**Background**
Clinics, field laboratories and repair crews need small, urgent goods carried between sites that have no runway. We are a small maker of unmanned aircraft and sell complete machines to such operators from a catalogue. We need a VTOL fixed-wing cargo drone: an electric aircraft that takes off and lands vertically and flies the distance between on a wing.

**Goals**
- Carry 3 kg, in a closed hold that takes a parcel of 150 x 80 x 80 mm.
- Cruise at 60 km/h or faster, for an hour.
- Hover at full load on no more than 2,650 W. The supply is 44.4 V nominal, which the operators' chargers serve.
- Use landing spots that leave room for a span of 4 m.
- Load cargo, and take the wings off for transport, without tools. No packed piece is longer than 2 m.
- Let the ground crew take the supply off every motor from outside, without relying on software.

**Constraints**
- Mass without cargo: 13.5 kg. Take-off mass must stay under 25 kg, the limit of the drone class that our customers are licensed for.
- The wing bears a 3 g pull-up while the sun heats its upper side by 25 K.
- The undercarriage bears a touchdown at 1 m/s with 5 degrees of bank.
- It works outdoors, in dust and passing showers.
- Volume: 200 aircraft a year.
- We have no laminating shop and no laminators.

The designer's answer:

**What the flight asks for**

1. **I size for 18.5 kg at take-off.** The mass budget gives 16.5 kg with cargo. Without laminates, the pieces add up to about 15.5 kg, and cargo brings 3 kg. That is 181 N of weight. The other load cases are 3 g on the wing, 590 N on one foot in a banked touchdown, and, at full thrust, 80 N at each rotor and 75 N at the pusher.

2. **A wing carries the cruise.** A plain multicopter would draw 2,650 W for the whole hour. Two packs of 22.2 V and 22 Ah hold 977 Wh, so it would last 22 minutes. On the wing I expect 14 N of drag at 21.5 m/s, which is 300 W of thrust power.

3. **Lift and cruise have separate motors.** Tilting rotors would save the pusher's motor and propeller (510 + 70 = 580 g). But each rotor would need a pivot and drive that hold 80 N, and a jam in transition loses the aircraft. A tail-sitter turns the cargo on end and stands a 3.5 m wing up in the wind. I accept the 580 g.

**Wing and rotors**

4. **Span 3.52 m, chord 320 mm at the root and 177 mm at the tip.** The area between the tips is 0.84 m². Stall at 16.7 m/s then asks for a lift coefficient of 181 / (0.5 x 1.225 x 16.7² x 0.84) = 1.26. A 2.5 m span of the same mean chord would stall at about 19 m/s, and the rotors would have to help for longer.

5. **Four 24-inch rotors.** Hover takes 46 N and 1.5 N m each on average, at 3,650 rpm: 573 W at the shaft, about 2,650 W in all with motor losses. Ideal hover power goes as one over diameter, so 18-inch rotors would take a third more and break the limit. They hang under the booms, so their wake is free of boom and wing. They lean 8 degrees outward, which adds yaw authority. Their middle lies 30 mm aft of the cradle's, at the loaded centre of gravity. Right beside the cradle, it would lie 25 mm ahead of that centre: the rear pair would carry 25 / 486 = 5% more than the average and hover at 99% of its steady torque. Booms, pods and rotors weigh 2.9 kg and take the balance aft with them, so the shift is 25 / (1 - 2.9 / 18.5) = 30 mm.

6. **Booms of 32 x 1 mm 6061 tube.** Full thrust acts 438 mm from the front bolt: 80 x 0.438 = 35 N m, or about 70 MPa at the bolt's holes. Two M5 bolts hold each boom, and aluminium sleeves take their preload, so neither tube wall nor plastic is squeezed.

7. **Wing bending goes into a 7075 tube, 24 x 1.5 mm.** At 3 g, 175 N acts 758 mm outside the sleeve's mouth. That is 133 N m on a section modulus of 541 mm³, or 245 MPa, about half of yield. A 16 x 1 mm tube carries on outboard, in line.

8. **Wing skins are 0.75 mm ABS on moulded foam grids.** A flat skin left free over 100 mm would buckle at 3.6 x 2,200 x (0.75/100)² = 0.4 MPa. I estimate 11.5 MPa at the crest with 3 g and sun. So foam webs carry the skin, and in the middle of the two inner cores, where the upper skin is loaded most, 3 mm of foam closes the cells under it.

**A body with openings everywhere**

9. **Formed 1.2 mm ABS shells on a plywood skeleton.** Self-supporting shells would need thick spots at spar, legs and batteries, and forming only thins a sheet. A plywood deck lies in the parting plane, with frames and spar webs tabbed into it.

10. **Cargo comes in from below.** A moulded pan closes the belly and snaps onto two spring bolts. A top hatch over the hold would collide with the spar and the electronics. The cradle is about 30 mm from the centre of gravity, so 3 kg shifts the balance by 3 x 30 / 15.5 = 6 mm.

11. **Legs are one 7075 leaf spring, 5 mm thick.** At the root of the bend the stress is 590 x 132 / 242 = 322 MPa, and across the bolt holes about 590 x 150 / 250 = 354 MPa, of about 500. A skid under the ventral fin is the third foot.

12. **Wings slide on.** Each spar end, turned to 23.9 mm, enters a sleeve reamed to 24. Two 6 mm pins set the incidence, two toggle latches pull against rubber bumpers, and the plug mates blind.

**Torque, axis by axis**

| Axis | Needs | Has, steady / peak |
|---|---|---|
| Lift rotor, hover | 1.5 N m | 1.6 / 2.6 |
| Pusher, cruise | 1.1 N m | 1.7 / 3.0 |
| Aileron, 30 m/s, full throw | 0.26 N m | 0.35 / 1.0 |

Rotors and pusher are driven directly and run in their motors' own ball bearings. The control surfaces turn on 2 mm steel wires in bronze bushes.

**Supply and cables**

13. **Two packs in series feed a 150 A fuse and a solid-state main switch.** Hover takes 60 A. The outside button works the switch by two poles and two leads; the processor has no say. The avionics stay live on a separate tap.

14. **No cable crosses a moving joint.** Feeds run through the cores to each pylon's plug and along the booms to controllers in the pods. The pusher's phases run down the tail. Two hoses join the pitot tube to its sensor.

**How 200 sets a year are made**

- Shells, hatch and wing skins: vacuum formed ABS, routed and drilled. The hull's sides lean by 2 degrees, to leave the tool.
- Cargo pan, pods, servo covers and hinge plugs: injection moulded, with draft on their tall walls. The small ones run at 800 to 2,000 a year.
- Cones, hollow ribs, tips, tail panels and pylons: sintered PA12. Their sockets and hollow rooms would need many slides in a mould.
- Skeleton: laser-cut plywood, self-locating by tabs.
- Control surfaces: one extruded ASA section for all five, 2.1 m per aircraft.
- Booms, spar tubes and brackets: sawn tube and channel. Horns, pushrods and plates: laser-cut aluminium.
- Bought: motors, controllers, propellers, servos, packs, latches, spring bolts, plugs, antennas and radio.

**Assembly and service**

1. Glue the skeleton, add leg mount and spar box, and lay the cables.
2. Glue on nose, tail cone, belly and back; then the tail panels with their servos.
3. Bolt on the legs; fit the pusher's controller and motor.
4. Thread ribs on each wing's spars, lay the harness, add cores and skins, hang the aileron.
5. Build the booms and bolt them under the wings.
6. Screw in both circuit boards through the cargo bay, then close its lid.
7. For service, hinge wires draw out from the tips, and every motor, controller and servo unplugs.

**Check against the brief**

- Payload 3 kg: wing and rotors are sized for it; at 3 g it pulls on pan and spring bolts with 3 x 3 x 9.81 = 88 N, which is to be tested. Parcel 150 x 80 x 80 mm: met, the hold takes 180 x 100 x 95 mm. The pan holds only 2.9 l, so ordinary packed goods fill it at under 1 kg; 3 kg means dense goods or an instrument.
- Cruise 60 km/h: 77 km/h calculated, to be tested.
- One hour: to be tested. At 55% drive efficiency, cruise takes about 550 W, and 80% of the packs' energy lasts 1.2 h after a short hover.
- Hover 2,650 W: reached by calculation with no margin; to be tested. If it takes more, the mass must fall or the propellers grow.
- 44.4 V: met, by two packs in series; the lead that joins them for a 44.4 V charger isn't in the model yet. Span: met, 3.52 m.
- Packed length: met, 1.75 m for a wing and 1.74 m for the fuselage. With its boom on and the propellers turned along the span, a wing is 1.12 m broad.
- No tools for cargo or wings: met. The battery hatch has four screws and needs a key.
- Supply cut from outside: met.
- 13.5 kg without cargo: missed by about 2 kg, the price of plastic and aluminium without laminates. Take-off under 25 kg: met, 18.5 kg. Question to the buyer: may the aircraft weigh 15.5 kg empty, or shall we buy in laminated shells and skins, whose saving and price have to be worked out?
- 3 g with sun: the spar has margin on paper, and so has the skin over closed cells, which buckles at over 30 MPa. Over open cells, 23.5 mm wide, it buckles at 3.6 x 2,200 x (0.75/23.5)² = 8 MPa: the stress there has to be worked out, and more cells closed if it is higher. The glued wing is to be tested.
- Touchdown: the spring has margin against yield; fatigue at its bolt holes has to be worked out, and mount, keels and frames are to be tested.
- Dust and showers: to be tested. The motors are open.
- 200 a year: the processes suit it; labour is not costed. No laminating: met, the carbon propellers are bought.
- Weak spots: each lift motor hovers at 1.5 of its 1.6 N m, or 94%, and the pusher's tips pass 39 mm above level ground. A lift motor that overheats lets the aircraft fall; how warm it gets in a hover at full load is to be tested, and if that is too warm, a larger motor must replace it. On rough ground a turning pusher blade can strike and splinter, so the autopilot must keep the pusher braked through every take-off and landing. It must start it only 10 m above the take-off spot and stop it before the vertical descent, at the price of a slightly longer hover. This must be shown to work before the first flight.

**Not yet in the model below**

- Empty mass: the buyer's answer holds up its release.
- Charging lead, and the autopilot's lock on the pusher: both must be added.

design.py (build123d, millimetres) builds the pieces and their assembly, and ends with product, the parts list, where each made piece names the folder of its shop programs. Its other words: bodies: what moves as one, the first standing still; joins: how the copies of a body hold; joints: a tree, each at 0 in the pose drawn; loops: pins that close a linkage; cables: drawn only; order: each copy with the way it comes from, and how far; show: about six seconds of the product at work; carries: the load of its use; yearly: how many are made in a year; spec: the ratings, loads, sizes and flows of such a product; drives: what moves each axis; tools: tool points with their payload; balances: it walks, flies, swims or balances. Part 1 of 5:

FILE: design.py
"""Electric lift-and-cruise cargo aircraft: four lift rotors under two booms, a pusher, ailerons, elevators and a rudder."""

import math
from bisect import bisect
from collections import namedtuple
from functools import cache

from build123d import *


# A wing section: y of its nose, length of its curved part, height above and below the chord,
# half thickness where the straight wedge begins, length of that wedge.
Foil = namedtuple("Foil", "nose run up down waist tail")
Surface = namedtuple("Surface", "root_x root tip_x tip")
Outrunner = namedtuple("Outrunner", "d height base stator stack circle seat")

# ---- Fits
GLUE = 0.15  # bond line
SEAM = GLUE / 2  # from a shell's edge to the parting
PLAY = 0.3  # on the diameter of a hole that something slides, turns or is glued in
SLOT_PLAY = 0.3  # of a tab in its slot
LEAD_IN = 0.5
CONTACT_GRIP = 0.04  # of a plug in its socket: its slit contacts spring
MOULD_WALL, DRAFT, SHUT_OFF = 1.6, 1, 3  # of the mouldings; degrees on their walls, and where steel shuts on steel
M2_CLEAR, M3_CLEAR, M4_CLEAR, M5_CLEAR = 2.4, 3.4, 4.5, 5.5
PILOT, SMALL_PILOT = 2.3, 1.75  # for thread-forming screws of 2.9 and 2.2

# ---- Fuselage: z = 0 is its datum, the thrust line and the parting of its shells
DATUM = 305  # above the ground
HULL = (  # y, half width, back, belly, fullness
    (-965, 32, 32, 32, 2), (-840, 33, 33, 33, 2.05), (-710, 34, 35, 35, 2.1), (-580, 36, 38, 38, 2.15),
    (-450, 42, 46, 46, 2.2), (-330, 52, 60, 64, 2.3), (-215, 66, 76, 88, 2.4), (-100, 81, 89, 112, 2.5),
    (30, 97, 97, 128, 2.5), (150, 108, 99, 131, 2.5), (260, 111, 96, 126, 2.5), (360, 106, 86, 110, 2.4),
    (450, 91, 68, 86, 2.3), (495, 76, 55, 68, 2.2), (535, 56, 40, 47, 2.1), (565, 34, 25, 28, 2), (597, 7, 7, 7, 2))
TAIL_END, NOSE_TIP = HULL[0][0], HULL[-1][0]
NOSE_JOINT, HATCH_JOINT, TAIL_JOINT = 520, 157, -720
SHELL = 1.2
LEAN = math.tan(math.radians(2))  # draft of the shells at their parting
LINING = SHELL + GLUE  # what lies inside a shell stands this far under its outside
PRINT_WALL = 1.5
SPIGOT = 22  # of nose and tail cone in the shells
HATCH_ENDS = (HATCH_JOINT + 0.4, NOSE_JOINT - 0.2)
HATCH_SCREWS = ((178, 59), (178, 121), (509, 14), (509, 166))  # y, angle round the hull
ARCH_FRONT = 192
SWITCH_Y, COMPASS_Y, COMPASS_W = 5, -397, 18
INLET_D, INLET_Z, MESH, MESH_Y = 18, -30, (20, 0.5), 542  # cooling air comes in through a mesh
TRAP_L, TRAP_WINDOW, TRAP_DRAIN = 18, (14, 12), 3  # behind it the air turns up, and rain runs out below

# ---- Plywood skeleton
PLY, TAB = 4, 14
DECK = PLY / 2  # upper face of the crutch, which lies in the datum plane
NOSE_FRAME_Y, BAY_FRAME_Y, TAIL_FRAME_Y = 400, 145, -580
FRAME_BAND = 12
NOSE_TABS, BAY_TABS, BACK_TABS, TAIL_TABS = (-84, 84), (-50, 50), (-24, 24), (14,)
WEB_X, WEB_TABS = 62, (-112, -50, 0, 60, 118)
WEB_UNIT = (78, 38)  # y, z of the radio's screws
FLOOR_TOP, FLOOR_WIDTH, FLOOR_TABS = -72, 146, (-40, 0, 40)
PACK = (65, 195, 75)  # 6 cells of 22 Ah
PACK_PAD, PACK_GAP = (4, 170, 60), 3  # foam between the packs, which leaves them room to swell
PACK_X, PACK_SIDE = (PACK[0] + PACK_GAP) / 2, PACK[0] + PACK_GAP / 2
PACK_END = NOSE_FRAME_Y - PLY / 2 - PACK[1]
END_PAD, END_GAP = (120, 10, 16), 8  # foam behind the packs, which takes them 1 shorter or 4 longer
PACK_Y, PACK_STOP, PACK_STOP_Y, PACK_STOP_TABS = PACK_END + PACK[1] / 2, (120, 18), PACK_END - END_GAP - PLY / 2, (-45, 45)
PACK_LOOP = (70, 24)  # webbing handle over a pack's middle
PACK_PLUG, PACK_SOCKET, PACK_PLUG_Y, BATTERY_POLES, POLE = (42, 18, 28), 10, PACK_END + 19, 22, (10, 12)  # QS10
MAIN_LEAD, POLE_CUP = 6, 4
MAIN_UNIT, MAIN_UNIT_Y = (26, 56, 24), 172  # main switch and main fuse, one behind each pack: width, pitch of the screws, height
STRAP_W, STRAP_T, STRAP_Y = 20, 1.5, (250, 352)
KEEL_X, KEEL_TABS = 32, (215, 300)
KEEL_TENONS, KEEL_POST = (-91, -111), 16  # heights of a keel's two rear tenons, and width of the post that takes them in the front bay frame
CLIP_X, CLIP_Y, CLIP = 84, (215, 300, 385), (14, 10, 8)  # the sensors' leads run beside the packs

# ---- Cargo pan in the belly
PAN_W, PAN_L, PAN_R, PAN_GAP, PAN_RIM = 113, 263, 12, 1, -14  # the gap is that of the rim as it passes the belly
PAN_COVE = 1  # between floor and walls, and half of it at the grip's root; outside, the edge stays square, as it backs the seal
PAN_SEAL = (4, 6)  # foam tape: the pan's draft leaves it 2.2 to 3 at the belly
PAN_GRIP = (1.6, 70, -138)  # a rib to pull the pan by: thickness, length, lower edge
LID, LID_SCREWS, LID_EAR = (106, 236, 1), (86, 238), 10  # between the cargo and the boards
GUIDE_H, GUIDE_RAMP, GUIDE_LAP, GUIDE_MOUTH = 10, 5, 8, (100, 240)  # the ramp finds the belly's opening
PAN_PEGS, PEG, PEG_HOLE = ((0, 123), (10, -123)), (6, 14), 6.5  # one stands aside, so that the pan goes in one way only
PAN_PAD, PAN_PADS = (20, 6, 3), (56, 246)  # foam, squeezed by a third
# The pan holds 2.9 l, and a box of 180 x 100 x 95: the rated 3 kg are dense goods or an instrument.
CRADLE, CRADLE_TOP, CRADLE_RIB = (84, 130, 2), -101, 14
CATCH_Y, CATCH_PLINTH, CATCH_PLINTH_Y, CATCH_BLOCK_H = 126.5, (28, 34), 169.5, 12  # where a bolt bears on the pan
BOLT_BAR, BOLT_THROW, BOLT_CASE, BOLT_FLANGE, BOLT_SCREWS = (8, 8), 12, (10, 60), 1.5, (43, 22, 20)  # spring bolts; the bevel covers all that overlaps the pan

# ---- Avionics: both boards hang face down over the cargo bay, where a hand reaches their sockets
BOARD_R, STANDOFF, BOARD_EDGE, BOARD_HOLE = 3, 10, 5, 3.2
TRAY_T, TRAY_Z, TRAY_Y, TRAY_TABS, TRAY_OPENING = 3, 68, (-114, 116), (25, 95), (100, 226)
DAMPER = (10, 15)  # four of 0.25 N/mm under 60 g swing at 21 Hz, and pass a seventh of the rotors' 60 Hz
POWER_BOARD, POWER_BOARD_Y = (88, 116, 2), 53
AUTOPILOT, AUTOPILOT_Y = (88, 68, 1.6), -77
POWER_SOCKETS = {"battery": (0, 46), "tap": (-28, 53.5), "rear right": (-34, -1), "front right": (-17, -1), "pusher": (0, -1), "front left": (17, -1), "rear left": (34, -1),
                 "autopilot": (-13, -52), "servos": (13, -51)}
AUTOPILOT_SOCKETS = {"power": (-11, 28), "servos": (13, 27), "receiver": (28, 18), "airspeed": (-28, 28), "radio": (28, 11),
                     "right wing": (-38, 0), "left wing": (38, 0), "right elevator": (-13, -28), "left elevator": (13, -28),
                     "rudder": (0, -28), "pusher": (-27, -28), "compass": (27, -28)}
TERMINAL, TERMINAL_SEAT, TERMINAL_HOLE = (40, 16, 19), 10, 7  # for the main leads; height of its two posts, and the holes of the power board that their feet are soldered in
TERMINAL_POLES = {"plus": (-11, 6), "minus": (11, 5)}  # x on the board, and thread: the minus lug doesn't take the plus screw
LUG, LUG_BARREL = (26, 11, 2), (6.8, 4.8, 9)  # for 10 mm2: length, and width and thickness of the palm; outside, bore, length
UNIT_PITCH, UNIT_LUG = 66, 2  # screws and lugs of the motor controllers, the radio and the receiver
CONTROLLER, CONTROLLER_OFF = (26, 58, 12), 8  # its middle lies beside its screws
POWER_PLUG, POWER_PLUG_AT = (15.5, 14, 8), (13, 2)  # XT60; x, z of the sockets in a controller's ends
# The pusher's controller hangs in the belly with its fins in the wind: at 21.5 m/s they shed 0.3 W a kelvin, so it runs 30 K warm, and 55 in a climb.
BELLY_SEAT_Y, SEAT_PLINTH, SEAT_OPENING = -268, (46, 110), (36, 90)
CONTROLLER_PLATE, PLATE_SCREWS = (46, 112, 1.5), (32, 101)
RECEIVER_Y, SENSOR_Y, SENSOR_PITCH = 432, 478, 32

# ---- Antennas and pitot
GNSS_D, GNSS_OPENING, GNSS_H = 42, 44, 40  # height
NOSE_GNSS, TAIL_GNSS = (559, 18), (-447, 48)  # y, z of their seats
STUD_D, STUD_L = 6, 8
STUB_AT, STUB_L = (40, -428, 12), 48
RING_Y = (-475, -384)
WHIP_AT, WHIP_WAY, WHIP_L = (112, -168, -14), (-30, -195, -230), 295  # in the wing's frame
PITOT_D, PITOT_OUT, PITOT_IN = 6, 72, 24

# ---- Legs: one leaf spring, bolted under the belly. A touchdown at 1 m/s, banked 5 degrees, puts 590 N on one foot: 320 MPa of the 500 that it bears.
LEG_T, LEG_W, LEG_BEND, LEG_SLOPE, LEG_SWEEP = 5, (58, 12), 25, 54, 20
LEG_SEAT, LEG_ROOT, LEG_TONGUE, LEG_ANKLE = -131, (46, 229), (-3, 47), 46
LEG_SCREWS, LEG_MOUNT_Y, LEG_POST, LEG_SLEEVE = (40, 40), 234, 14, 18  # each bolt clamps a sleeve against a nut plate
LEG_BOLSTER = (17, 27)  # under a nut plate
LEG_TONGUE_R, LEG_LAND, LEG_EDGE = 5, 2, 0.3  # the outline's corners stand off the bends, and its edges are broken on both faces
FOOT_R, FOOT_L = 9, 14
LEG_R = LEG_BEND + LEG_T / 2
LEG_L = (DATUM - FOOT_R + LEG_SEAT - LEG_T / 2 - LEG_R * (1 - math.cos(math.radians(LEG_SLOPE)))) / math.sin(math.radians(LEG_SLOPE))

# ---- Control surfaces: one hollow section serves all five
FLAP, WAIST, TRAIL = 50, 6.5, 1  # depth behind the hinge; half thickness there and at the trailing edge
WEDGE = (WAIST - TRAIL) / FLAP
FLAP_R, FLAP_TRAIL, FLAP_WALL, FLAP_WEB, FLAP_HOLLOW = 6.3, 0.6, 0.9, 15, 40
COVE_R, COVE_LIP = 7.2, 4.5
FLAP_GAP, PLUG_PLATE, PLUG_L, HORN_T, HORN_RIM = 0.8, 2, 11, 2, 0.3
FLAP_ENDS = 2 * (FLAP_GAP + PLUG_PLATE) + HORN_T
HORN_X = FLAP_GAP + PLUG_PLATE + HORN_T / 2
WIRE_D, WIRE_HEAD, WIRE_IN, EYE_L = 2, (4, 1.5), 8, 10  # hinge wire; how far it reaches into the inner eye, and that eye's depth
BUSH, HINGE_BORE = (4, 4), 2.05  # bronze bushes in the fixed eyes; with the links' eyes they leave a surface 0.6 degrees of play
WING_EYE, TAIL_EYE, KEEPER = 34, 12, 4.1  # lengths of the outer eyes; from the wire to the screw that keeps it in
WELL_W, WELL_LIP = 12.4, 4  # beyond a lip of this length, the well for an aileron's wire is open downward
KNUCKLE, KNUCKLE_SLOT, KNUCKLE_EYE = 9, 4.4, 5.5  # middle hinge of an aileron
THROW = 25
ARM, LINK, LINK_W, LINK_GAP, LINK_SCREW, LINK_EYE = 18, 45, 6, 0.2, 2, 2.05  # arm and horn are alike: a parallelogram
SERVO, SERVO_X, SERVO_SHAFT = (35, 30, 10), 4, 7  # case; its distance from the arm; shaft behind its middle
SERVO_TILT, SERVO_LUG, SERVO_PITCH = 3, 1.5, 39
SERVO_MID = SERVO_X + SERVO[0] / 2
SERVO_PLUG, SERVO_PLUG_Y, SERVO_WAY = (9, 8, 3), 10, 9  # the lead plugs into the case; its way lets the plug through
COVER, COVER_T, COVER_Z, COVER_X, COVER_SEAT = 49, 1.5, -10.2, 19, -3

# ---- Wing: x along the span, z = 0 its chord plane
# At 18.5 kg it stalls at 16.7 m/s, and cruises at 21.5 m/s with the fuselage 2 degrees nose-up.
WING = Surface(125, Foil(105, 270, 30, 14, WAIST, FLAP), 1650, Foil(-8, 127, 16.5, 9, WAIST, FLAP))
WING_Z, DIHEDRAL, INCIDENCE = 35, 1, 5
SKIN = 0.75
RIB_INSET = SKIN + GLUE
AILERON_X, AILERON_L = 1005, 639
AILERON_MID = HORN_X + (HORN_T + AILERON_L) / 2
HINGE_RIB_X = AILERON_X + AILERON_MID
RIB_T = 3
CELL, CELL_WEB, CORE_NOSE = (140, 23.5), 4.5, 12
# 3 g and 25 K of sun put 11.5 MPa on the upper skin's crest. Where it is loaded most, a roof of foam closes the cells, and it buckles at over 30.
CELL_ROOF, ROOFED_ROWS = 3, (range(-3, 4), range(-2, 2), (), ())  # of each core, counted from the spar
SPAR_D, SPAR_WALL, SPAR_AT, SPAR_X = 24, 1.5, (-25, 4), (10, 906)
SPAR_PLAY, SPAR_LEAD = 0.1, 1  # of its turned end in the reamed sleeve
OUTER_SPAR_D, OUTER_SPAR_WALL, OUTER_SPAR_X, SPLICE_FLANGE = 16, 1, (786, 1430), 3  # in line with the main spar, and 120 inside it
SLEEVE_D, SLEEVE_WALL, SLEEVE_HALF, SLEEVE_BEND = 28, 2.5, 72, 150
REAR_SPAR, REAR_SPAR_Y, REAR_SPAR_L = (4, 13), 10, 318
HARNESS_AT, HARNESS_D, HARNESS_SLOT, LEAD_D = (-81, 2.5), 22, 16, 12  # cable ways
HARNESS_MOUTH = (40, 43, 9)  # length, width and top: before the boom's socket the cores fan out
ROOT_RIB_L, ROOT_PLATE, ROOT_GAP = 45, 2.5, 1  # the gap leaves the bumpers their travel
DOWEL_D, DOWEL_L, DOWEL_AT = 6, 36, ((72, 5), (-119, 1))  # incidence pins
DSUB_FLANGE, DSUB_PITCH, DSUB_GAP, DSUB_ANGLE = (53, 12.5), 47, 6, 80  # D-sub 9W4, shell size B of IEC 60807
DSUB_FRONT, DSUB_REAR, DSUB_PLAY = (38.4, 7.9), (41.3, 10.7, 5), 0.7  # the socket's shell; both halves' rear shell, and its play in a seat
DSUB_POWER, POWER_CUP = (9.3, 16.1), (5.5, 12)  # minus and plus of a motor, from the middle; their solder cups, and where these end behind the flange
SIGNAL_PITCH, SIGNAL_CUP = (2.77, 2.84), (1.6, 8)
LATCH_X, LATCH_Y, LATCH_HOLES = 138, (33, -141), (-8, -22)
CATCH_X, CATCH_HOLES = 17, ((7, -5), (7, 5))  # from the latch's pivot; from the catch's hook
LATCH_WINDOW, ROUTER_R = (37, 15), 3
BUMPER, BUMPER_SEAT = (10, 5), 3.8  # squeezed 1.2 by the shut latch, give or take 0.6: 40 to 130 N
LATCH_PILOT = 10
FAIRING = ((45, 23, 52), (61, 20, 28), (77, 15, 11), (93, 9, 3), (109, 2, 0), (125, 0, 0))  # x, more nose, more tail
WINGLET_FLAT, WINGLET_R, WINGLET_ANGLE = 28, 30, 72
WINGLET = ((0, -8, 177), (14, -10, 175), (30, -19, 166), (66, -49, 138), (150, -106, 90), (240, -163, 43))  # way, nose, chord
WINGLET_JOINT, TIP_SPIGOT, TIP_WALL = WINGLET[3][0], 12, 1.1

# ---- Booms and lift rotors
BOOM_X, BOOM_Z, BOOM_D, BOOM_WALL = 465, -63, 32, 1  # the booms lie level
BOOM_Y = -30  # middle of the tubes and their rotors, at the loaded centre of gravity
BOOM_BOLTS, BOLT_TAIL = ((18, 100), (-138, 80)), 9  # y, length; what stands out under the boom
BOOM_RIB_L, PILLAR_D, PILLAR_FOOT, NUT_SEAT = 30, 13, 41, -19  # heights from the boom's axis
BOLT_WASHER, BOLT_SLEEVE = (10, 1), (8, 5.3)  # each bolt clamps two aluminium sleeves, end to end
GROMMET_HOLE, GROMMET_BORE, GROMMET_LIP = 14, 10, (18, 2)  # wherever a feed passes the tube's wall
BUNG, BUNG_Y = (31, 7, 20), 240  # foam that grips a feed in the tube: outside, bore, length
PYLON_Y, PYLON_W, PYLON_PLUG = (-165, 45), 22, 34
ROTOR_Y, CANT = 486, 8
POD = (  # y from the motor's axis, half width, top, bottom, fullness above and below
    (-180, 18, 18, 18, 2, 2), (-135, 20.5, 18.5, 29, 2.1, 3), (-81, 30, 20, 30, 2.4, 3.2), (-30, 41.5, 21.5, 28, 2.7, 3.1),
    (0, 44, 22, 26, 2.8, 3), (30, 38.5, 20, 22, 2.6, 2.7), (56, 22, 14, 14, 2.2, 2.2), (74, 3, 3, 3, 2, 2))
POD_NECK, POD_NOSE, POD_SOCKET, POD_COLLAR, FEED_Y = POD[0][0], POD[-1][0], 8, 9, -141
BOOM_HALF = ROTOR_Y - 22
BRACKET_Y, BRACKET_FLOOR, BRACKET_WALL, BRACKET_TOP, SHAFT_HOLE = (-62, 20), 3, 1.5, 8, 12  # channel from boom to motor
RIVET_D, RIVET_Y = 4, (-53, -31)
BRACKET_IN = BOOM_D / 2 + GLUE
MOTOR_SEAT, MOTOR_SPACER, MOTOR_SCREW, MOTOR_THREAD = -BRACKET_IN - BRACKET_FLOOR, (7, 4.3, 30), 40, 7.5
SCREW_SEAT = MOTOR_SPACER[2] - BRACKET_IN
CONTROLLER_AT = (-100, -29)  # y, z in the pod
LEAD_SLOT, LEAD_SLOT_Y = 11, (FEED_Y - 7, -28)  # in line with the controller's plugs
LIFT_MOTOR = Outrunner(69, 36, 60, 62, 15, 35, 30)
PROP_CIRCLE, PROP_PILOT, PROP_HUB, PROP_PLATE = 20, 10, (38, 11), (32, 3)  # 4 x M3
LIFT_BLADE = (  # radius, chord, thickness, angle: 24 x 8 inch
    (12, 22, 6, 4), (40, 31, 5.5, 10), (70, 51, 5.5, 18), (100, 62, 5, 17), (130, 62, 4.5, 14), (160, 57, 4, 11.5),
    (190, 51, 3.5, 9.5), (220, 44, 3, 8.5), (250, 37, 2.5, 7.5), (278, 29, 2, 6.5), (297, 22, 1.5, 6), (305, 11, 1, 6))
ROTOR_ANGLES = (91, 41, 96, 131)  # front right, rear right, front left, rear left

# ---- Tail
STABILISER = Surface(0, Foil(-720, 185, 11.5, 11.5, WAIST, FLAP), 398, Foil(-870, 76, 8, 8, WAIST, FLAP))
STABILISER_Z, TAIL_DIHEDRAL, STABILISER_END, ELEVATOR_L = 6, 8, 382, 328
FIN = Surface(30, Foil(-735, 172, 11.5, 11.5, WAIST, FLAP), 280, Foil(-835, 80, 8, 8, WAIST, FLAP))
FIN_END, RUDDER_L = 280, 226
TIP_FIN = Surface(-12, Foil(-863, 104, 5.5, 5.5, 4, 32), 190, Foil(-946, 32, 2.4, 2.4, 1.6, 10))
TIP_FIN_LEAN = 2
STUB_X, TAIL_FLAP_X, TAIL_WALL = 40, 50, 1
TAIL_SPAR_D, TAIL_SPAR_WALL, TAIL_SPAR_Y, TAIL_SPAR_X = 10, 1, -812, (18, 140)
PIN_D, PIN_L, TAIL_PIN_Y, TAIL_LEAD_Y = 3, 20, -890, -846
SKID, SKID_Y = (19, 84, 18), -872
PUSHER_MOTOR = Outrunner(62, 51, 54, 53, 30, 30, 30)
MOUNT_D, MOUNT_BORE, MOUNT_L, MOUNT_FLANGE, MOUNT_SCREW_R = 58, 50, 14, (64, 3), 31.3
MOUNT_HOLE, MOUNT_VENT, MOUNT_VENT_R = 12, 9, 19.5
TAIL_SOCKET, TAIL_SOCKET_DEPTH, TAIL_SOCKET_AT = (19, 11.5, 20), 8, (-900, 17)  # for the motor's own short lead; y, z of its mouth
PUSHER_SHAFT, PUSHER_COLLAR, PUSHER_HUB, DRIVE_PINS = 8, 4, (36, 16), 22
PUSHER_BLADE = (  # 21 x 12 inch
    (10, 20, 8, 10), (35, 26, 7.5, 22), (62, 37, 7, 33), (90, 43, 5.5, 28), (118, 43, 4.5, 22), (146, 40, 4, 18),
    (174, 36, 3.2, 15.5), (202, 30, 2.6, 13.5), (230, 23, 2, 12), (255, 15, 1.4, 11), (266, 7, 1, 10.5))
SPINNER_D, SPINNER_L, SPINNER_SKIRT, SPINNER_TIP, SPINNER_BORE, TOMMY = 18, 26, 8, 4, 13, (3, 19)
TOMMY_FACE, TOMMY_SEAT = 5, 3.5  # a spot face at each mouth of the cross hole, and its distance from the axis
WASHER_T = 1.6


# ================================================================ Places

ORIGIN = Location()
ALONG_X, ALONG_Y, FLIP, FACING = Location(Plane.YZ), Rot(-90, 0, 0), Rot(180, 0, 0), Rot(0, 180, 0)
RIGHT, LEFT = 0, 1


def point(place, x=0, y=0, z=0):
    return (place * Pos(x, y, z)).position


def way(place, x=0, y=0, z=0):
    return (point(place, x, y, z) - place.position).normalized()


def sided(v, side):
    return Vector(-v.X if side == LEFT else v.X, v.Y, v.Z)


def opposite(place, own="x"):
    """The same place on the left side, for a piece that is mirrored or symmetric across its own x, y or z."""
    x, z = sided(way(place, x=1), LEFT), sided(way(place, z=1), LEFT)
    return Location(Plane(sided(place.position, LEFT), -x if own == "x" else x, -z if own == "z" else z))


def both(places, own="x"):
    return [*places, *(opposite(place, own) for place in places)]


def grid(a, b):
    return [Pos(i * a / 2, j * b / 2) for i in ((-1, 1) if a else (0,)) for j in (-1, 1)]


def ring(d, count=4, start=45):
    return [Rot(0, 0, start + k * 360 / count) * Pos(d / 2, 0) for k in range(count)]


# ================================================================ Features

CUT, UPRIGHT = Mode.SUBTRACT, (Align.CENTER, Align.CENTER, Align.MIN)


def boss(places, d, z0, z1, mode=Mode.ADD):
    """A cylinder along z of each place."""
    with Locations(*[place * Pos(0, 0, z0) for place in places]):
        Cylinder(d / 2, z1 - z0, align=UPRIGHT, mode=mode)


def bore(places, d, z0, z1):
    boss(places, d, z0, z1, CUT)


def socket(places, d, depth):
    """A bore from z = 0 down, with a lead-in."""
    bore(places, d, -depth, 1)
    with Locations(*[place * Pos(0, 0, -LEAD_IN) for place in places]):
        Cone(d / 2 - 0.1, d / 2 + LEAD_IN + 0.1, LEAD_IN + 0.2, align=UPRIGHT, mode=CUT)


def pad(places, width, length, z0, z1, radius=0, mode=Mode.ADD):
    """A rectangle about each place, extruded along its z."""
    with BuildSketch(*[Plane(place).offset(z0) for place in places]) as outline:
        RectangleRounded(width, length, radius) if radius else Rectangle(width, length)
    extrude(outline.sketch, z1 - z0, mode=mode)


def drafted(places, width, length, z0, z1, radius, angle=DRAFT, mode=Mode.ADD):
    """A rounded rectangle at z0 of each place that narrows toward z1."""
    less = abs(z1 - z0) * math.tan(math.radians(angle))
    for place in places:
        with BuildSketch(Plane(place).offset(z0)) as wide:
            RectangleRounded(width, length, radius)
        with BuildSketch(Plane(place).offset(z1)) as narrow:
            RectangleRounded(width - 2 * less, length - 2 * less, radius - less)
        loft([wide.sketch, narrow.sketch], ruled=True, mode=mode)


def tapered(places, d, z0, z1, angle=DRAFT, mode=Mode.ADD):
    """A round of diameter d at z0 of each place that narrows toward z1."""
    end = d / 2 - abs(z1 - z0) * math.tan(math.radians(angle))
    add([place * turned((0, z0), (d / 2, z0), (end, z1), (0, z1)) for place in places], mode=mode)


def moulding(outside, inside):
    """What lies between the hollow of one mould half and the core of the other."""
    with BuildPart() as part:
        add(outside)
        add(inside, mode=CUT)
    return part.part


def turned(*profile):
    """A solid of revolution about z from (radius, z) corners."""
    with BuildPart() as part:
        with BuildSketch(Plane.XZ):
            Polygon(*profile, align=None)
        revolve(axis=Axis.Z)
    return part.part


def tube(d, wall, length):
    with BuildPart() as part:
        with BuildSketch():
            Circle(d / 2)
            Circle(d / 2 - wall, mode=CUT)
        extrude(amount=length)
    return part.part


def curve(points):
    return Edge.make_spline(points, parameters=list(range(len(points))))


def lines(*points):
    return [Edge.make_line(a, b) for a, b in zip(points, points[1:])]


def spaced(a, b, step):
    count = max(math.ceil(abs(b - a) / step), 3)
    return [a + (b - a) * k / count for k in range(count + 1)]


# ================================================================ Streamlined bodies

@cache
def curvatures(rows, column):
    """Second derivatives of the natural spline through one column of a table."""
    steps = [b[0] - a[0] for a, b in zip(rows, rows[1:])]
    slopes = [(b[column] - a[column]) / h for a, b, h in zip(rows, rows[1:], steps)]
    factor, rest = [0], [0]
    for k in range(1, len(steps)):
        pivot = 2 * (steps[k - 1] + steps[k]) - steps[k - 1] * factor[-1]
        rest.append((6 * (slopes[k] - slopes[k - 1]) - steps[k - 1] * rest[-1]) / pivot)
        factor.append(steps[k] / pivot)
    out = [0]
    for f, r in zip(factor[::-1], rest[::-1]):
        out.insert(0, r - f * out[0])
    return out


def faired(rows, column, at):
    k = min(max(bisect([row[0] for row in rows], at) - 1, 0), len(rows) - 2)
    h, bend = rows[k + 1][0] - rows[k][0], curvatures(rows, column)
    b = (at - rows[k][0]) / h
    a = 1 - b
    return a * rows[k][column] + b * rows[k + 1][column] + ((a ** 3 - a) * bend[k] + (b ** 3 - b) * bend[k + 1]) * h * h / 6


def surface_point(rows, y, angle):
    """The point of a body at y, at an angle round it from +x."""
    c, s = math.cos(math.radians(angle)), math.sin(math.radians(angle))
    wide, up, down, n = (faired(rows, k, y) for k in (1, 2, 3, 4 if s > 0 else -1))
    r = (abs(c) ** n + abs(s) ** n) ** (-1 / n)
    z = (up if s > 0 else down) * r * s
    return Vector((wide - LEAN * abs(z)) * r * c, y, z)


def outward(rows, y, angle):
    ahead = surface_point(rows, y + 0.5, angle) - surface_point(rows, y - 0.5, angle)
    return ahead.cross(surface_point(rows, y, angle + 0.5) - surface_point(rows, y, angle - 0.5)).normalized()


def skin_point(rows, y, angle, inset=0):
    """The point on the same ray that lies inset under the surface."""
    p = surface_point(rows, y, angle)
    ray = Vector(p.X, 0, p.Z)
    return p - ray * (inset / ray.dot(outward(rows, y, angle))) if inset else p


def skin_arc(rows, y, half, inset=0, rim=0):
    """The upper (half = 1) or lower (-1) outline at y, from +x to -x; it ends rim short of the datum."""
    points = [skin_point(rows, y, half * angle, inset) for angle in spaced(0, 180, 10)]
    for k in (0, -1):
        points[k] = Vector(points[k].X, y, half * rim)
    return points


def skin_height(y, x, half, inset=0):
    """z of the hull above or below (x, y)."""
    low, high = 0, 90
    for _ in range(24):
        middle = (low + high) / 2
        low, high = (middle, high) if skin_point(HULL, y, half * middle, inset).X > abs(x) else (low, middle)
    return skin_point(HULL, y, half * low, inset).Z


def skin_width(y, z, inset=0):
    """x of the hull's back at a height."""
    low, high = 0, 90
    for _ in range(24):
        middle = (low + high) / 2
        low, high = (middle, high) if skin_point(HULL, y, middle, inset).Z < z else (low, middle)
    return skin_point(HULL, y, low, inset).X


def on_hull(y, angle):
    """A place on the hull, z pointing out."""
    normal = outward(HULL, y, angle)
    return Location(Plane(surface_point(HULL, y, angle), Vector(0, 1, 0) - normal * normal.Y, normal))


def body(rows, y0, y1, inset=0, half=0, step=30):
    """The solid body from y0 to y1, or its upper or lower half."""
    sections = []
    for y in spaced(y0, y1, step):
        arc = skin_arc(rows, y, half or 1, inset)
        rest = lines(arc[-1], arc[0]) if half else [curve(skin_arc(rows, y, -1, inset)[::-1])]
        sections.append(Face(Wire([curve(arc), *rest])))
    with BuildPart() as part:
        loft(sections)
    return part.part


def shell_sections(y0, y1, half):
    sections = []
    for y in spaced(y0 + SEAM, y1 - SEAM, 15):
        outer, inner = skin_arc(HULL, y, half, 0, SEAM), skin_arc(HULL, y, half, SHELL, SEAM)[::-1]
        sections.append(Face(Wire([curve(outer), *lines(outer[-1], inner[0]), curve(inner), *lines(inner[-1], outer[0])])))
    return sections


# ================================================================ Wing sections

def foil_at(surface, x):
    share = (x - surface.root_x) / (surface.tip_x - surface.root_x)
    return Foil(*(a + (b - a) * share for a, b in zip(surface.root, surface.tip)))


def hollow(foil, wall):
    """The section of the room inside a printed wall."""
    waist = foil.waist - wall
    return Foil(foil.nose - 3 * wall, foil.run - 3 * wall, foil.up - wall, foil.down - wall, waist, max((waist - 0.6) / WEDGE, 1))


def foil_height(foil, half, u):
    """Distance of one side from the chord at u * u of the curved part: round at the nose, tangent to the wedge behind."""
    def shape(front, u):
        s, back = u * u, foil.waist + (foil.waist / 2 + WEDGE * foil.run) / 3
        return u * (front * (1 - s) ** 2 * (1 + 2 * s) + 3 * back * s * s * (1 - s) + foil.waist * s ** 3)

    crest = 0.6
    front = ((foil.up if half > 0 else foil.down) - shape(0, crest)) / (shape(1, crest) - shape(0, crest))
    return shape(front, u)


def foil_side(foil, x, half, inset=0, rim=0):
    """One side from nose to trailing edge: points of the curve, then the end of the wedge."""
    points = []
    for u in spaced(0, 1, 1 / 16):
        slope = Vector(0, 2 * u * foil.run, (foil_height(foil, half, u + 1e-4) - foil_height(foil, half, u - 1e-4)) / 2e-4).normalized()
        points.append(Vector(x, foil.nose - u * u * foil.run - inset * slope.Z, half * max(foil_height(foil, half, u) - inset * slope.Y, rim)))
    tail = foil.tail if inset <= SKIN else min(foil.tail, (foil.waist - inset - 0.8) / WEDGE)
    return [*points, Vector(x, foil.nose - foil.run - tail, half * (foil.waist - inset - WEDGE * tail))]


def foil_face(foil, x=0, inset=0):
    upper, lower = foil_side(foil, x, 1, inset), foil_side(foil, x, -1, inset)
    return Face(Wire([curve(upper[:-1]), *lines(upper[-2], upper[-1], lower[-1], lower[-2]), curve(lower[-2::-1])]))


def panel(surface, x0, x1, inset=0, wall=0):
    """A solid length of a wing, or with wall the room inside it."""
    with BuildPart() as part:
        loft([foil_face(hollow(foil_at(surface, x), wall) if wall else foil_at(surface, x), x, inset) for x in (x0, x1)], ruled=True)
    return part.part


def hinge_of(surface, x):
    """The inner end of a control surface's hinge: x along the hinge, y ahead."""
    a, b = (Vector(s, foil_at(surface, s).nose - foil_at(surface, s).run, 0) for s in (x, x + 100))
    return Location(Plane(a, b - a, (0, 0, 1)))


def on_wing(x, y, lift=0):
    """A place on the wing's upper side, x pointing inboard."""
    foil = foil_at(WING, x)
    a, b, c = (Vector(x, s, foil_height(foil, 1, math.sqrt((foil.nose - s) / foil.run))) for s in (y - 1, y, y + 1))
    return Location(Plane(b, (-1, 0, 0), Vector(1, 0, 0).cross(c - a))) * Pos(0, 0, lift)


# ================================================================ Where things sit

AIRFRAME = Pos(0, 0, DATUM)
PITCHED = Pos(0, *SPAR_AT) * Rot(INCIDENCE, 0, 0) * Pos(0, -SPAR_AT[0], -SPAR_AT[1])  # about the spar
WING_PLACE = Pos(0, 0, WING_Z) * Rot(0, -DIHEDRAL, 0) * PITCHED
STABILISER_PLACE = Pos(0, 0, STABILISER_Z) * Rot(0, -TAIL_DIHEDRAL, 0)
FIN_PLACE = Rot(0, 90, 0)
TIP_FIN_PLACE = Pos(STABILISER.tip_x, 0, 0) * Rot(0, TAIL_DIHEDRAL + TIP_FIN_LEAN - 90, 0)
AILERON_HINGE, ELEVATOR_HINGE, RUDDER_HINGE = hinge_of(WING, AILERON_X), hinge_of(STABILISER, TAIL_FLAP_X), hinge_of(FIN, TAIL_FLAP_X)
SERVO_AXIS = Pos(HORN_X, LINK, 0)  # from a hinge
SERVO_SEAT = SERVO_AXIS * Rot(-SERVO_TILT, 0, 0) * Pos(0, SERVO_SHAFT, 0)
SERVO_SCREWS = [Pos(SERVO_MID, 0) * at for at in grid(0, SERVO_PITCH)]
SERVO_PLUG_PLACE = Pos(SERVO_X - 0.5, SERVO_PLUG_Y)  # from a servo's seat
SLEEVE_PLACE = Pos(0, SPAR_AT[0], WING_Z + SPAR_AT[1])
SLEEVE_MOUTHS = both([Rot(0, -DIHEDRAL, 0) * Pos(SLEEVE_HALF / math.cos(math.radians(DIHEDRAL)), 0) * ALONG_X])
SLEEVE_DEPTH = SLEEVE_HALF - SPAR_X[0] + 1.5
ROOT_DOWELS = [Pos(WING.root_x, y, z) * ALONG_X for y, z in DOWEL_AT]
DSUB_PLACE = Pos(WING.root_x, *HARNESS_AT) * ALONG_X
DSUB_SCREWS = [Rot(0, 0, 90) * at for at in grid(0, DSUB_PITCH)]
PLUG_PLACE, SOCKET_PLACE = DSUB_PLACE * FACING * Pos(0, 0, -1), DSUB_PLACE * Pos(0, 0, -DSUB_GAP - 1)
LATCHES = [on_wing(LATCH_X, y, 0.3) for y in LATCH_Y]
LATCH_MID = sum(LATCH_HOLES) / 2 + 3
BUMPERS = [Pos(WING.root_x - BUMPER_SEAT, y, 0) * ALONG_X for y in LATCH_Y]
WHIP_PLACE = Location(Plane(WHIP_AT, z_dir=WHIP_WAY))
BOOM_PLACE = PITCHED.inverse() * Pos(BOOM_X, 0, BOOM_Z)
BOLT_PLACES = [Pos(0, y) for y, _ in BOOM_BOLTS]  # these and the pods from the boom
BOOM_PLUG = Pos(0, HARNESS_AT[0], PYLON_PLUG) * Rot(0, 0, 90)
BOOM_SOCKET = BOOM_PLUG * Pos(0, 0, DSUB_GAP + 2) * FACING
BOOM_OUTLETS = [Pos(0, HARNESS_AT[0] + end * sum(DSUB_POWER) / 2, BOOM_D / 2) for end in (1, -1)]  # under each motor's two contacts
POD_PLACES = [Pos(0, BOOM_Y) * Rot(0, CANT + DIHEDRAL, 0) * Rot(0, 0, turn) * Pos(0, ROTOR_Y, 0) for turn in (0, 180)]
POD_CONTROLLER = Pos(-CONTROLLER_OFF, *CONTROLLER_AT)
POWER_PLUGS = [Pos(POWER_PLUG_AT[0], end * (CONTROLLER[1] - POWER_PLUG[1]) / 2, POWER_PLUG_AT[1]) for end in (-1, 1)]  # supply, motor
PLUG_X, PLUG_Z = POWER_PLUG_AT[0] - CONTROLLER_OFF, CONTROLLER_AT[1] + POWER_PLUG_AT[1] + POWER_PLUG[2] / 2  # their axis in a pod
FEED_PLANE = Pos(0, FEED_Y) * Rot(0, math.degrees(math.atan2(PLUG_X, PLUG_Z)), 0)  # z points from the boom's axis at theirs
FEED_OUTLET = FEED_PLANE * Pos(0, 0, BOOM_D / 2)
BRACKET_PLACE = Pos(0, BRACKET_Y[1], 0) * Rot(90, 0, 0)
RIVETS = both([Pos(BRACKET_IN + BRACKET_WALL, y) * ALONG_X for y in RIVET_Y])
HATCH_PLACES = [on_hull(y, angle) for y, angle in HATCH_SCREWS]
SWITCH_PLACE, COMPASS_PLACE = on_hull(SWITCH_Y, 90), on_hull(COMPASS_Y, 90)
GNSS_PLACES = [Pos(0, *NOSE_GNSS), Pos(0, *TAIL_GNSS)]
STUB_PLACES = both([Pos(*STUB_AT) * ALONG_X])
LEG_HIP = Pos(*LEG_ROOT, LEG_SEAT - LEG_T / 2) * Rot(0, 0, LEG_SWEEP)  # where the bend begins, and where it ends
LEG_KNEE = LEG_HIP * Pos(0, 0, -LEG_R) * Rot(0, LEG_SLOPE, 0) * Pos(0, 0, LEG_R)
LEG_FOOT = LEG_KNEE * Pos(LEG_L, 0) * Rot(0, -90, 0)  # z runs up the leg
LEG_POSTS = [Pos(0, LEG_MOUNT_Y, LEG_SEAT) * at * FLIP for at in grid(*LEG_SCREWS)]
CARGO_CATCHES = [on_hull(end * CATCH_Y, -90) * Rot(0, 0, 90 - 90 * end) for end in (1, -1)]  # x points away from the pan
CATCH_SCREWS = [Pos(BOLT_SCREWS[0], 0) * at for at in grid(*BOLT_SCREWS[1:])]
CATCH_PLINTHS = [Pos(0, end * CATCH_PLINTH_Y) for end in (1, -1)]
MOUNT_PLACE = Pos(0, TAIL_END, 0) * Rot(90, 0, 0)  # z points aft
MOUNT_SCREWS = [Pos(0, 0, -MOUNT_L / 2) * at * Rot(0, 90, 0) for at in ring(2 * MOUNT_SCREW_R)]
BOARDS = ((POWER_BOARD, Pos(0, POWER_BOARD_Y, TRAY_Z - STANDOFF) * Rot(0, 180, 0)), (AUTOPILOT, Pos(0, AUTOPILOT_Y, TRAY_Z - DAMPER[1]) * Rot(0, 180, 0)))


def board_holes(size):
    return grid(size[0] - 2 * BOARD_EDGE, size[1] - 2 * BOARD_EDGE)


BOARD_POSTS = [Pos(0, place.position.Y) * at for size, place in BOARDS for at in board_holes(size)]
NOSE_UNITS = [(Pos(0, RECEIVER_Y) * Rot(0, 0, 90), UNIT_PITCH), (Pos(0, SENSOR_Y) * Rot(0, 0, 90), SENSOR_PITCH)]
WEB_UNIT_PLACE = Pos(WEB_X - PLY / 2, *WEB_UNIT) * Rot(0, -90, 0)
BELLY_SEAT = on_hull(BELLY_SEAT_Y, -90) * Rot(0, 0, 90) * Pos(0, 0, 0.5)  # z points out, y aft
PUSHER_CONTROLLER = BELLY_SEAT * Pos(CONTROLLER_OFF, 0, CONTROLLER_PLATE[2]) * FACING
MAIN_UNITS, POLES = [Pos(s * PACK_X, MAIN_UNIT_Y) * Rot(0, 0, 90) for s in (1, -1)], ring(BATTERY_POLES, 2, 0)  # switch, fuse
FLOOR_SCREWS = [place * at for place in MAIN_UNITS for at in grid(0, MAIN_UNIT[1])]
TERMINAL_PLACE = BOARDS[0][1] * Pos(*POWER_SOCKETS["battery"], POWER_BOARD[2])
LUGS = {pole: TERMINAL_PLACE * Pos(x, 0, TERMINAL_SEAT) * Rot(0, 0, 90) for pole, (x, _) in TERMINAL_POLES.items()}  # x points along the lead
TAIL_SOCKET_PLACE = Pos(0, *TAIL_SOCKET_AT) * Rot(90, 0, 0)  # its mouth; z points aft
TAIL_PLUG_PLACE = TAIL_SOCKET_PLACE * Pos(0, POWER_PLUG[2] / 2, POWER_PLUG[1] / 2 - TAIL_SOCKET_DEPTH) * Rot(90, 0, 0)
INLET = Pos(0, MESH_Y, INLET_Z) * ALONG_Y  # the mesh's seat
FRAME_PLACES = {half: Rot(90, 0, 0) if half > 0 else Rot(-90, 0, 0) for half in (1, -1)}


# ================================================================ Fuselage

def belly_windows():
    """Place, width, length and corner radius of the routed openings: for the pan, the blocks of its catches and the controller's seat."""
    return [(ORIGIN, PAN_W + 2 * PAN_GAP, PAN_L + 2 * PAN_GAP, PAN_R + PAN_GAP),
            *((place, CATCH_PLINTH[0] + 1, CATCH_PLINTH[1] + 1, ROUTER_R + 1) for place in CATCH_PLINTHS),
            (Pos(0, BELLY_SEAT_Y), SEAT_PLINTH[0] + 1, SEAT_PLINTH[1] + 1, ROUTER_R + 2)]


def make_belly_shell():
    with BuildPart() as shell:
        loft(shell_sections(TAIL_JOINT, NOSE_JOINT, -1))
        for place, width, length, radius in belly_windows():
            pad([place], width, length, -200, -20, radius, CUT)
        bore(LEG_POSTS, LEG_POST + 1, -15, 5)
    return shell.part


def back_shell_holes():
    """Place (z pointing out) and diameter of each drilled hole."""
    sides = [(WING_PLACE * Pos(90, *SPAR_AT) * ALONG_X, SPAR_D + 1), (WING_PLACE * Pos(85, *HARNESS_AT) * ALONG_X, HARNESS_D), (STUB_PLACES[0], 10)]
    return [*((at, d) for place, d in sides for at in both([place])), (SWITCH_PLACE, 12.2), (COMPASS_PLACE, M3_CLEAR)]


def make_back_shell():
    with BuildPart() as shell:
        loft(shell_sections(TAIL_JOINT, HATCH_JOINT, 1))
        for place, d in back_shell_holes():
            bore([place], d, -20, 10)
        bore(GNSS_PLACES[1:], GNSS_OPENING, -20, 10)
    return shell.part


def make_hatch():
    with BuildPart() as shell:
        loft(shell_sections(*HATCH_ENDS, 1))
        bore(HATCH_PLACES, M4_CLEAR, -5, 5)
    return shell.part


def insert_seats(places, d, length):
    """Holes for heat-set inserts, from z = 0 down, and a way on for the screw's tip or a lead."""
    bore(places, d + 1, -length - 1, 3)
    bore(places, d, -length - 9, 0)


HATCH_INSERTS = [place * Pos(0, 0, -LINING - 0.15) for place in HATCH_PLACES]


def make_nose_cone():
    rear, drain = NOSE_JOINT - SPIGOT, Pos(0, MESH_Y - TRAP_L + TRAP_DRAIN, INLET_Z)
    with BuildPart() as room:
        add(body(HULL, rear - 1, NOSE_JOINT + 4, LINING + PRINT_WALL, step=10))
        add(body(HULL, NOSE_JOINT + 3, NOSE_TIP - 16, PRINT_WALL, step=10))
        bore(GNSS_PLACES[:1], GNSS_D + 4, -2.5, 40)
        bore(GNSS_PLACES[:1], 13, -STUD_L - 2, 0)
        bore(HATCH_INSERTS[2:], 10, -8, 3)
        bore([INLET], MESH[0] + 2 * PRINT_WALL, -TRAP_L - PRINT_WALL, 50)
        bore([drain], TRAP_DRAIN + 2 * PRINT_WALL, -30, 0)
    with BuildPart() as cone:
        add(body(HULL, NOSE_JOINT + SEAM, NOSE_TIP, step=8))
        add(body(HULL, rear, NOSE_JOINT + 1, LINING, step=10))
        boss(GNSS_PLACES[:1], GNSS_D + 2, -NOSE_GNSS[1] + 4, 0)
        add(room.part, mode=CUT)
        bore(GNSS_PLACES[:1], GNSS_D + 0.6, 0, 40)
        insert_seats(GNSS_PLACES[:1], STUD_D, STUD_L)
        insert_seats(HATCH_INSERTS[2:], 4, 6)
        socket([Pos(0, NOSE_TIP) * ALONG_Y], PITOT_D + PLAY, PITOT_IN)
        bore([INLET], MESH[0] + PLAY, 0, 50)
        bore([INLET], INLET_D, -TRAP_L, 0)
        pad([Pos(0, MESH_Y - 2 - TRAP_WINDOW[1] / 2, INLET_Z)], *TRAP_WINDOW, 0, MESH[0], 2, CUT)
        bore([drain], TRAP_DRAIN, -30, 0)
    return cone.part


def make_hatch_arch():
    """Frame behind the hatch, whose ledge carries the hatch and the back shell"""
    rear = BAY_FRAME_Y - PLY / 2
    with BuildPart() as room:
        add(body(HULL, rear + 3, ARCH_FRONT + 1, LINING + PRINT_WALL))
        add(body(HULL, rear - 1, rear + 4, 16))
        bore(HATCH_INSERTS[:2], 10, -8, 3)
    with BuildPart() as arch:
        add(body(HULL, rear, ARCH_FRONT, LINING, 1))
        split(bisect_by=Plane.XY.offset(DECK))
        add(room.part, mode=CUT)
        pad([Pos(s * (WEB_X + 18), rear + 1.5) for s in (-1, 1)], 42, 3, DECK, 22)  # gussets that the spar webs butt on
        insert_seats(HATCH_INSERTS[:2], 4, 6)
    return arch.part


def make_antenna_ring():
    """Saddle inside the tail boom for the rear satellite antenna and the two stubs; the compass is glued into its square collar"""
    with BuildPart() as room:
        add(body(HULL, RING_Y[0] - 1, RING_Y[1] + 1, LINING + PRINT_WALL))
        boss(GNSS_PLACES[1:], GNSS_D - 3, -14, -2.5)
        bore(GNSS_PLACES[1:], 13, -STUD_L - 2, 0)
        bore(STUB_PLACES, 13, -STUD_L - 2, 5)
        pad([COMPASS_PLACE], COMPASS_W + 4, COMPASS_W + 4, -9, 0, 3, CUT)
    with BuildPart() as saddle:
        add(body(HULL, *RING_Y, LINING, 1))
        split(bisect_by=Plane.XY.offset(DECK))
        boss(GNSS_PLACES[1:], GNSS_D + 1, -14, 0)
        add(room.part, mode=CUT)
        bore(STUB_PLACES, 10, 0, 10)
        insert_seats([GNSS_PLACES[1], *STUB_PLACES], STUD_D, STUD_L)
        pad([COMPASS_PLACE], COMPASS_W + PLAY, COMPASS_W + PLAY, -10, -SHELL - 3.8, 2, CUT)
        bore([COMPASS_PLACE], 7, -6, 1)
    return saddle.part

def pan_shapes():
    """Open box whose bottom is the belly; it is pushed up until a spring bolt snaps under each end"""
    half = PAN_L / 2 + 5
    with BuildPart() as outside:
        drafted([ORIGIN], PAN_W, PAN_L, PAN_RIM, -140, PAN_R)
        add(body(HULL, -half, half, 0, -1), mode=Mode.INTERSECT)
        drafted([ORIGIN], PAN_GRIP[0] + 0.4, PAN_GRIP[1], PAN_GRIP[2] + 18, PAN_GRIP[2], 0.8)
        fillet(outside.faces().filter_by(lambda face: face.inner_wires())[0].inner_wires()[0].edges(), PAN_COVE / 2)
    with BuildPart() as inside:
        drafted([ORIGIN], PAN_W - 2 * MOULD_WALL, PAN_L - 2 * MOULD_WALL, PAN_RIM + 1, -140, PAN_R - MOULD_WALL)
        add(body(HULL, -half, half, MOULD_WALL, -1), mode=Mode.INTERSECT)
        fillet(inside.faces().sort_by(Axis.Z)[0].edges(), PAN_COVE)
    return outside.part, inside.part


def make_cargo_pan():
    return moulding(*pan_shapes())


def make_pan_seal():
    """Stuck round the pan, flush with the belly, whose edge squeezes it."""
    (t, height), half = PAN_SEAL, PAN_L / 2 + 10
    with BuildPart() as seal:
        drafted([ORIGIN], PAN_W + 2 * t, PAN_L + 2 * t, PAN_RIM, -140, PAN_R + t)
        drafted([ORIGIN], PAN_W, PAN_L, PAN_RIM, -140, PAN_R, mode=CUT)
        add(body(HULL, -half, half, 0, -1), mode=Mode.INTERSECT)
        add(body(HULL, -half, half, height, -1), mode=CUT)
    return seal.part


def make_bay_lid():
    """Screwed under the crutch's opening: nothing in the cargo bay reaches the boards above it"""
    with BuildPart() as lid:
        with BuildSketch():
            RectangleRounded(*LID[:2], 4)
            with Locations(*grid(*LID_SCREWS)):
                Circle(LID_EAR / 2)
                Circle(M3_CLEAR / 2, mode=CUT)
        extrude(amount=LID[2] / 2, both=True)
    return lid.part


def make_pan_guide():
    """The pan's rim: its ramp leads it into the belly, and its pegs into the crutch"""
    top, lap, ramp = PAN_RIM + GUIDE_H, 2 * (MOULD_WALL + GLUE), math.degrees(math.atan2(GUIDE_RAMP, GUIDE_H))
    with BuildPart() as guide:
        drafted([ORIGIN], PAN_W, PAN_L, PAN_RIM, top, PAN_R, ramp)
        drafted([ORIGIN], PAN_W - lap, PAN_L - lap, PAN_RIM, PAN_RIM - GUIDE_LAP, PAN_R - lap / 2)
        pad([ORIGIN], PAN_W - lap - 3, PAN_L - lap - 3, PAN_RIM - GUIDE_LAP, PAN_RIM + 1, PAN_R - 3, CUT)
        drafted([ORIGIN], PAN_W - lap - 3, PAN_L - lap - 3, PAN_RIM + 1, top - 2, PAN_R - 3, ramp - 6, CUT)
        pad([ORIGIN], *GUIDE_MOUTH, PAN_RIM, top, 6, CUT)
        bore(grid(*LID_SCREWS), 8, top - 3, top)  # the heads of the lid's screws
        add([Pos(*at, top) * turned((0, 0), (PEG[0] / 2, 0), (PEG[0] / 2, PEG[1] / 2), (0.8, PEG[1]), (0, PEG[1])) for at in PAN_PEGS])
    return guide.part


def make_cargo_cradle():
    """Glued in the pan; the parcel's strap runs lengthwise under its deck"""
    width, length, deck = CRADLE
    with BuildPart() as cradle:
        pad([ORIGIN], width, length, CRADLE_TOP - deck, CRADLE_TOP, 6)
        pad([Pos(x, 0) for x in (-width / 2 + 4, -CRADLE_RIB, CRADLE_RIB, width / 2 - 4)], deck, length - 8, -140, CRADLE_TOP)
        pad(grid(width / 2 + CRADLE_RIB - 4, length / 2 - 4), 17, length / 2 - 14, -140, CRADLE_TOP, 4, CUT)
        add(body(HULL, -length, length, MOULD_WALL + GLUE, -1), mode=Mode.INTERSECT)
    return cradle.part


def catch_block(k):
    """Glued to the belly and a bay frame; its plinth stands through the shell and carries a spring bolt"""
    catch, plinth, end = CARGO_CATCHES[k], CATCH_PLINTHS[k], 1 - 2 * k
    with BuildPart() as block:
        pad([Pos(0, end * (BAY_FRAME_Y + PLY / 2 + GLUE + 22))], CATCH_PLINTH[0] + 10, 44, -140, -60)
        add(body(HULL, plinth.position.Y - 40, plinth.position.Y + 40, LINING, -1), mode=Mode.INTERSECT)
        pad([plinth], *CATCH_PLINTH, -140, -60, ROUTER_R + 0.5)
        pad([catch], 200, 100, -CATCH_BLOCK_H, 0, mode=Mode.INTERSECT)
        pad([catch * Pos(BOLT_SCREWS[0] + 2, 0)], 34, 12, -CATCH_BLOCK_H - 1, -4, 3, CUT)
        bore([catch * at for at in CATCH_SCREWS], PILOT, -CATCH_BLOCK_H - 1, 1)
    return block.part


def make_front_catch_block():
    return catch_block(0)


def make_rear_catch_block():
    return catch_block(1)


def make_controller_seat():
    """Glued in the belly; its plinth stands through the shell and carries the plate of the pusher's controller"""
    middle, ends, screws = [Pos(0, BELLY_SEAT_Y)], (BELLY_SEAT_Y - SEAT_PLINTH[1], BELLY_SEAT_Y + SEAT_PLINTH[1]), [BELLY_SEAT * at for at in grid(*PLATE_SCREWS)]
    with BuildPart() as seat:
        pad(middle, SEAT_PLINTH[0] + 12, SEAT_PLINTH[1] + 12, -140, -20, 10)
        add(body(HULL, *ends, LINING, -1), mode=Mode.INTERSECT)
        pad(middle, *SEAT_PLINTH, -140, -20, ROUTER_R + 1.5)
        pad([BELLY_SEAT], 200, 200, -20, 0, mode=Mode.INTERSECT)
        add(body(HULL, *ends, LINING + PRINT_WALL + 0.5, -1), mode=CUT)
        boss(screws, 7, -10, -1)
        pad([BELLY_SEAT], *SEAT_OPENING, -20, 1, 4, CUT)
        bore(screws, PILOT, -11, 1)
    return seat.part


def make_controller_plate():
    """The controller is bolted to its outside and stands through it; four screws let both down, with the leads on"""
    with BuildPart() as plate:
        with BuildSketch():
            RectangleRounded(*CONTROLLER_PLATE[:2], ROUTER_R + 1.5)
            RectangleRounded(CONTROLLER[0] + 2 * PLAY, CONTROLLER[1] + 2 * PLAY, 2, mode=CUT)
            with Locations(*grid(*PLATE_SCREWS), *[Pos(CONTROLLER_OFF, 0) * at for at in grid(0, UNIT_PITCH)]):
                Circle(M3_CLEAR / 2, mode=CUT)
        extrude(amount=CONTROLLER_PLATE[2] / 2, both=True)
    return plate.part


def make_leg_mount():
    """A box glued between the keels; its four posts stand through the belly, and the legs' bolts go right through them"""
    top, width, length, middle = FLOOR_TOP - PLY - 12, 2 * (KEEL_X - GLUE) - PLY, LEG_SCREWS[1] + LEG_BOLSTER[1] + 3, [Pos(0, LEG_MOUNT_Y)]
    with BuildPart() as mount:
        pad(middle, width, length, -140, top, 3)
        pad(middle, width - 4, length - 4, -140, top, 1, CUT)
        pad(LEG_POSTS, *LEG_BOLSTER, -LEG_SLEEVE, 0)
        add(body(HULL, LEG_MOUNT_Y - 40, LEG_MOUNT_Y + 40, LINING, -1), mode=Mode.INTERSECT)
        boss(LEG_POSTS, LEG_POST, -LEG_SLEEVE, 0)
        socket(LEG_POSTS, BOLT_SLEEVE[0] + PLAY, LEG_SLEEVE + 1)
    return mount.part


def leg_seat():
    """The flat middle of the legs."""
    half = LEG_W[0] / 2
    corners = [point(LEG_HIP, *at) for at in ((-LEG_LAND, -half), (0, -half), (0, half), (-LEG_LAND, half), LEG_TONGUE)]
    with BuildSketch() as seat:
        Polygon(*[(p.X, p.Y) for p in corners], *[(-p.X, p.Y) for p in corners[::-1]], align=None)
        fillet(seat.vertices().group_by(Axis.Y)[-1], LEG_TONGUE_R)
        with Locations(*[(at.position.X, at.position.Y) for at in LEG_POSTS]):
            Circle(M5_CLEAR / 2, mode=CUT)
    return seat.sketch


def leg_blade():
    """One leg, from the end of its bend; it tapers, so that it bends evenly."""
    edge = ((0, LEG_W[0] / 2), (LEG_LAND, LEG_W[0] / 2), (LEG_L - LEG_ANKLE, LEG_W[1] / 2), (LEG_L, LEG_W[1] / 2))
    with BuildSketch() as blade:
        Polygon(*[(x, -y) for x, y in edge], *edge[::-1], align=None)
    return blade.sketch


def make_leg():
    """Both legs, in one bow."""
    with BuildPart() as one:
        with BuildSketch(Plane(LEG_HIP * ALONG_X)):
            Rectangle(LEG_W[0], LEG_T)
        revolve(axis=Axis(point(LEG_HIP, z=-LEG_R), way(LEG_HIP, y=1)), revolution_arc=LEG_SLOPE)
        extrude(LEG_KNEE * leg_blade(), LEG_T / 2, both=True)
    with BuildPart() as bow:
        extrude(Pos(0, 0, LEG_SEAT - LEG_T / 2) * leg_seat(), LEG_T / 2, both=True)
        add(one.part)
        mirror(one.part, Plane.YZ)
        broad = bow.faces().filter_by(lambda face: all(abs(edge.length - LEG_T) > 0.01 for edge in face.edges()))
        chamfer([edge for face in broad for edge in face.outer_wire().edges() if abs(edge.length - LEG_W[0]) > 0.01], LEG_EDGE)
    return bow.part


# ================================================================ Plywood skeleton

def frame_outline(y, half, inset, foot):
    """Half a section of the hull as a flat sketch that stands on its y = foot."""
    narrow = min((y - PLY / 2, y + PLY / 2), key=lambda s: faired(HULL, 1, s))
    points = [(p.X, abs(p.Z)) for p in skin_arc(HULL, narrow, half, inset + 0.05)]
    with BuildSketch() as outline:
        with BuildLine():
            Spline(*points)
            Line(points[-1], points[0])
        make_face()
        Rectangle(400, 2 * foot, mode=CUT)
    return outline.sketch


def frame(y, half, tabs, band=FRAME_BAND, floor=False, keels=()):
    with BuildSketch() as window:
        add(frame_outline(y, half, LINING + band, DECK + band))
        if floor:
            with Locations((0, PLY / 2 - FLOOR_TOP)):
                Rectangle(400, PLY + 16, mode=CUT)
            for x in keels:
                with Locations((x, -FLOOR_TOP)):
                    Rectangle(KEEL_POST, 100, align=(Align.CENTER, Align.MIN), mode=CUT)
            add([face for face in window.faces() if face.area < 1500], mode=CUT)
        fillet(window.vertices(), 2)
    with BuildPart() as part:
        with BuildSketch():
            add(frame_outline(y, half, LINING, DECK))
            add(window.sketch, mode=CUT)
            with Locations(*[(x, 0) for x in tabs]):
                Rectangle(TAB, PLY)
            if floor:
                with Locations(*[(x, PLY / 2 - FLOOR_TOP) for x in FLOOR_TABS]):
                    Rectangle(TAB + SLOT_PLAY, PLY + SLOT_PLAY, mode=CUT)
            for x in keels:
                with Locations(*[(x, -z) for z in KEEL_TENONS]):
                    Rectangle(PLY + SLOT_PLAY, TAB + SLOT_PLAY, mode=CUT)
        extrude(amount=PLY / 2, both=True)
    return part.part


def make_nose_frame():
    return frame(NOSE_FRAME_Y, -1, NOSE_TABS, 24, floor=True)


def make_front_bay_frame():
    return frame(BAY_FRAME_Y, -1, BAY_TABS, floor=True, keels=(-KEEL_X, KEEL_X))


def make_rear_bay_frame():
    return frame(-BAY_FRAME_Y, -1, BAY_TABS)


def make_back_frame():
    return frame(-BAY_FRAME_Y, 1, BACK_TABS)


def make_tail_frame():
    return frame(TAIL_FRAME_Y, 1, TAIL_TABS, 7)
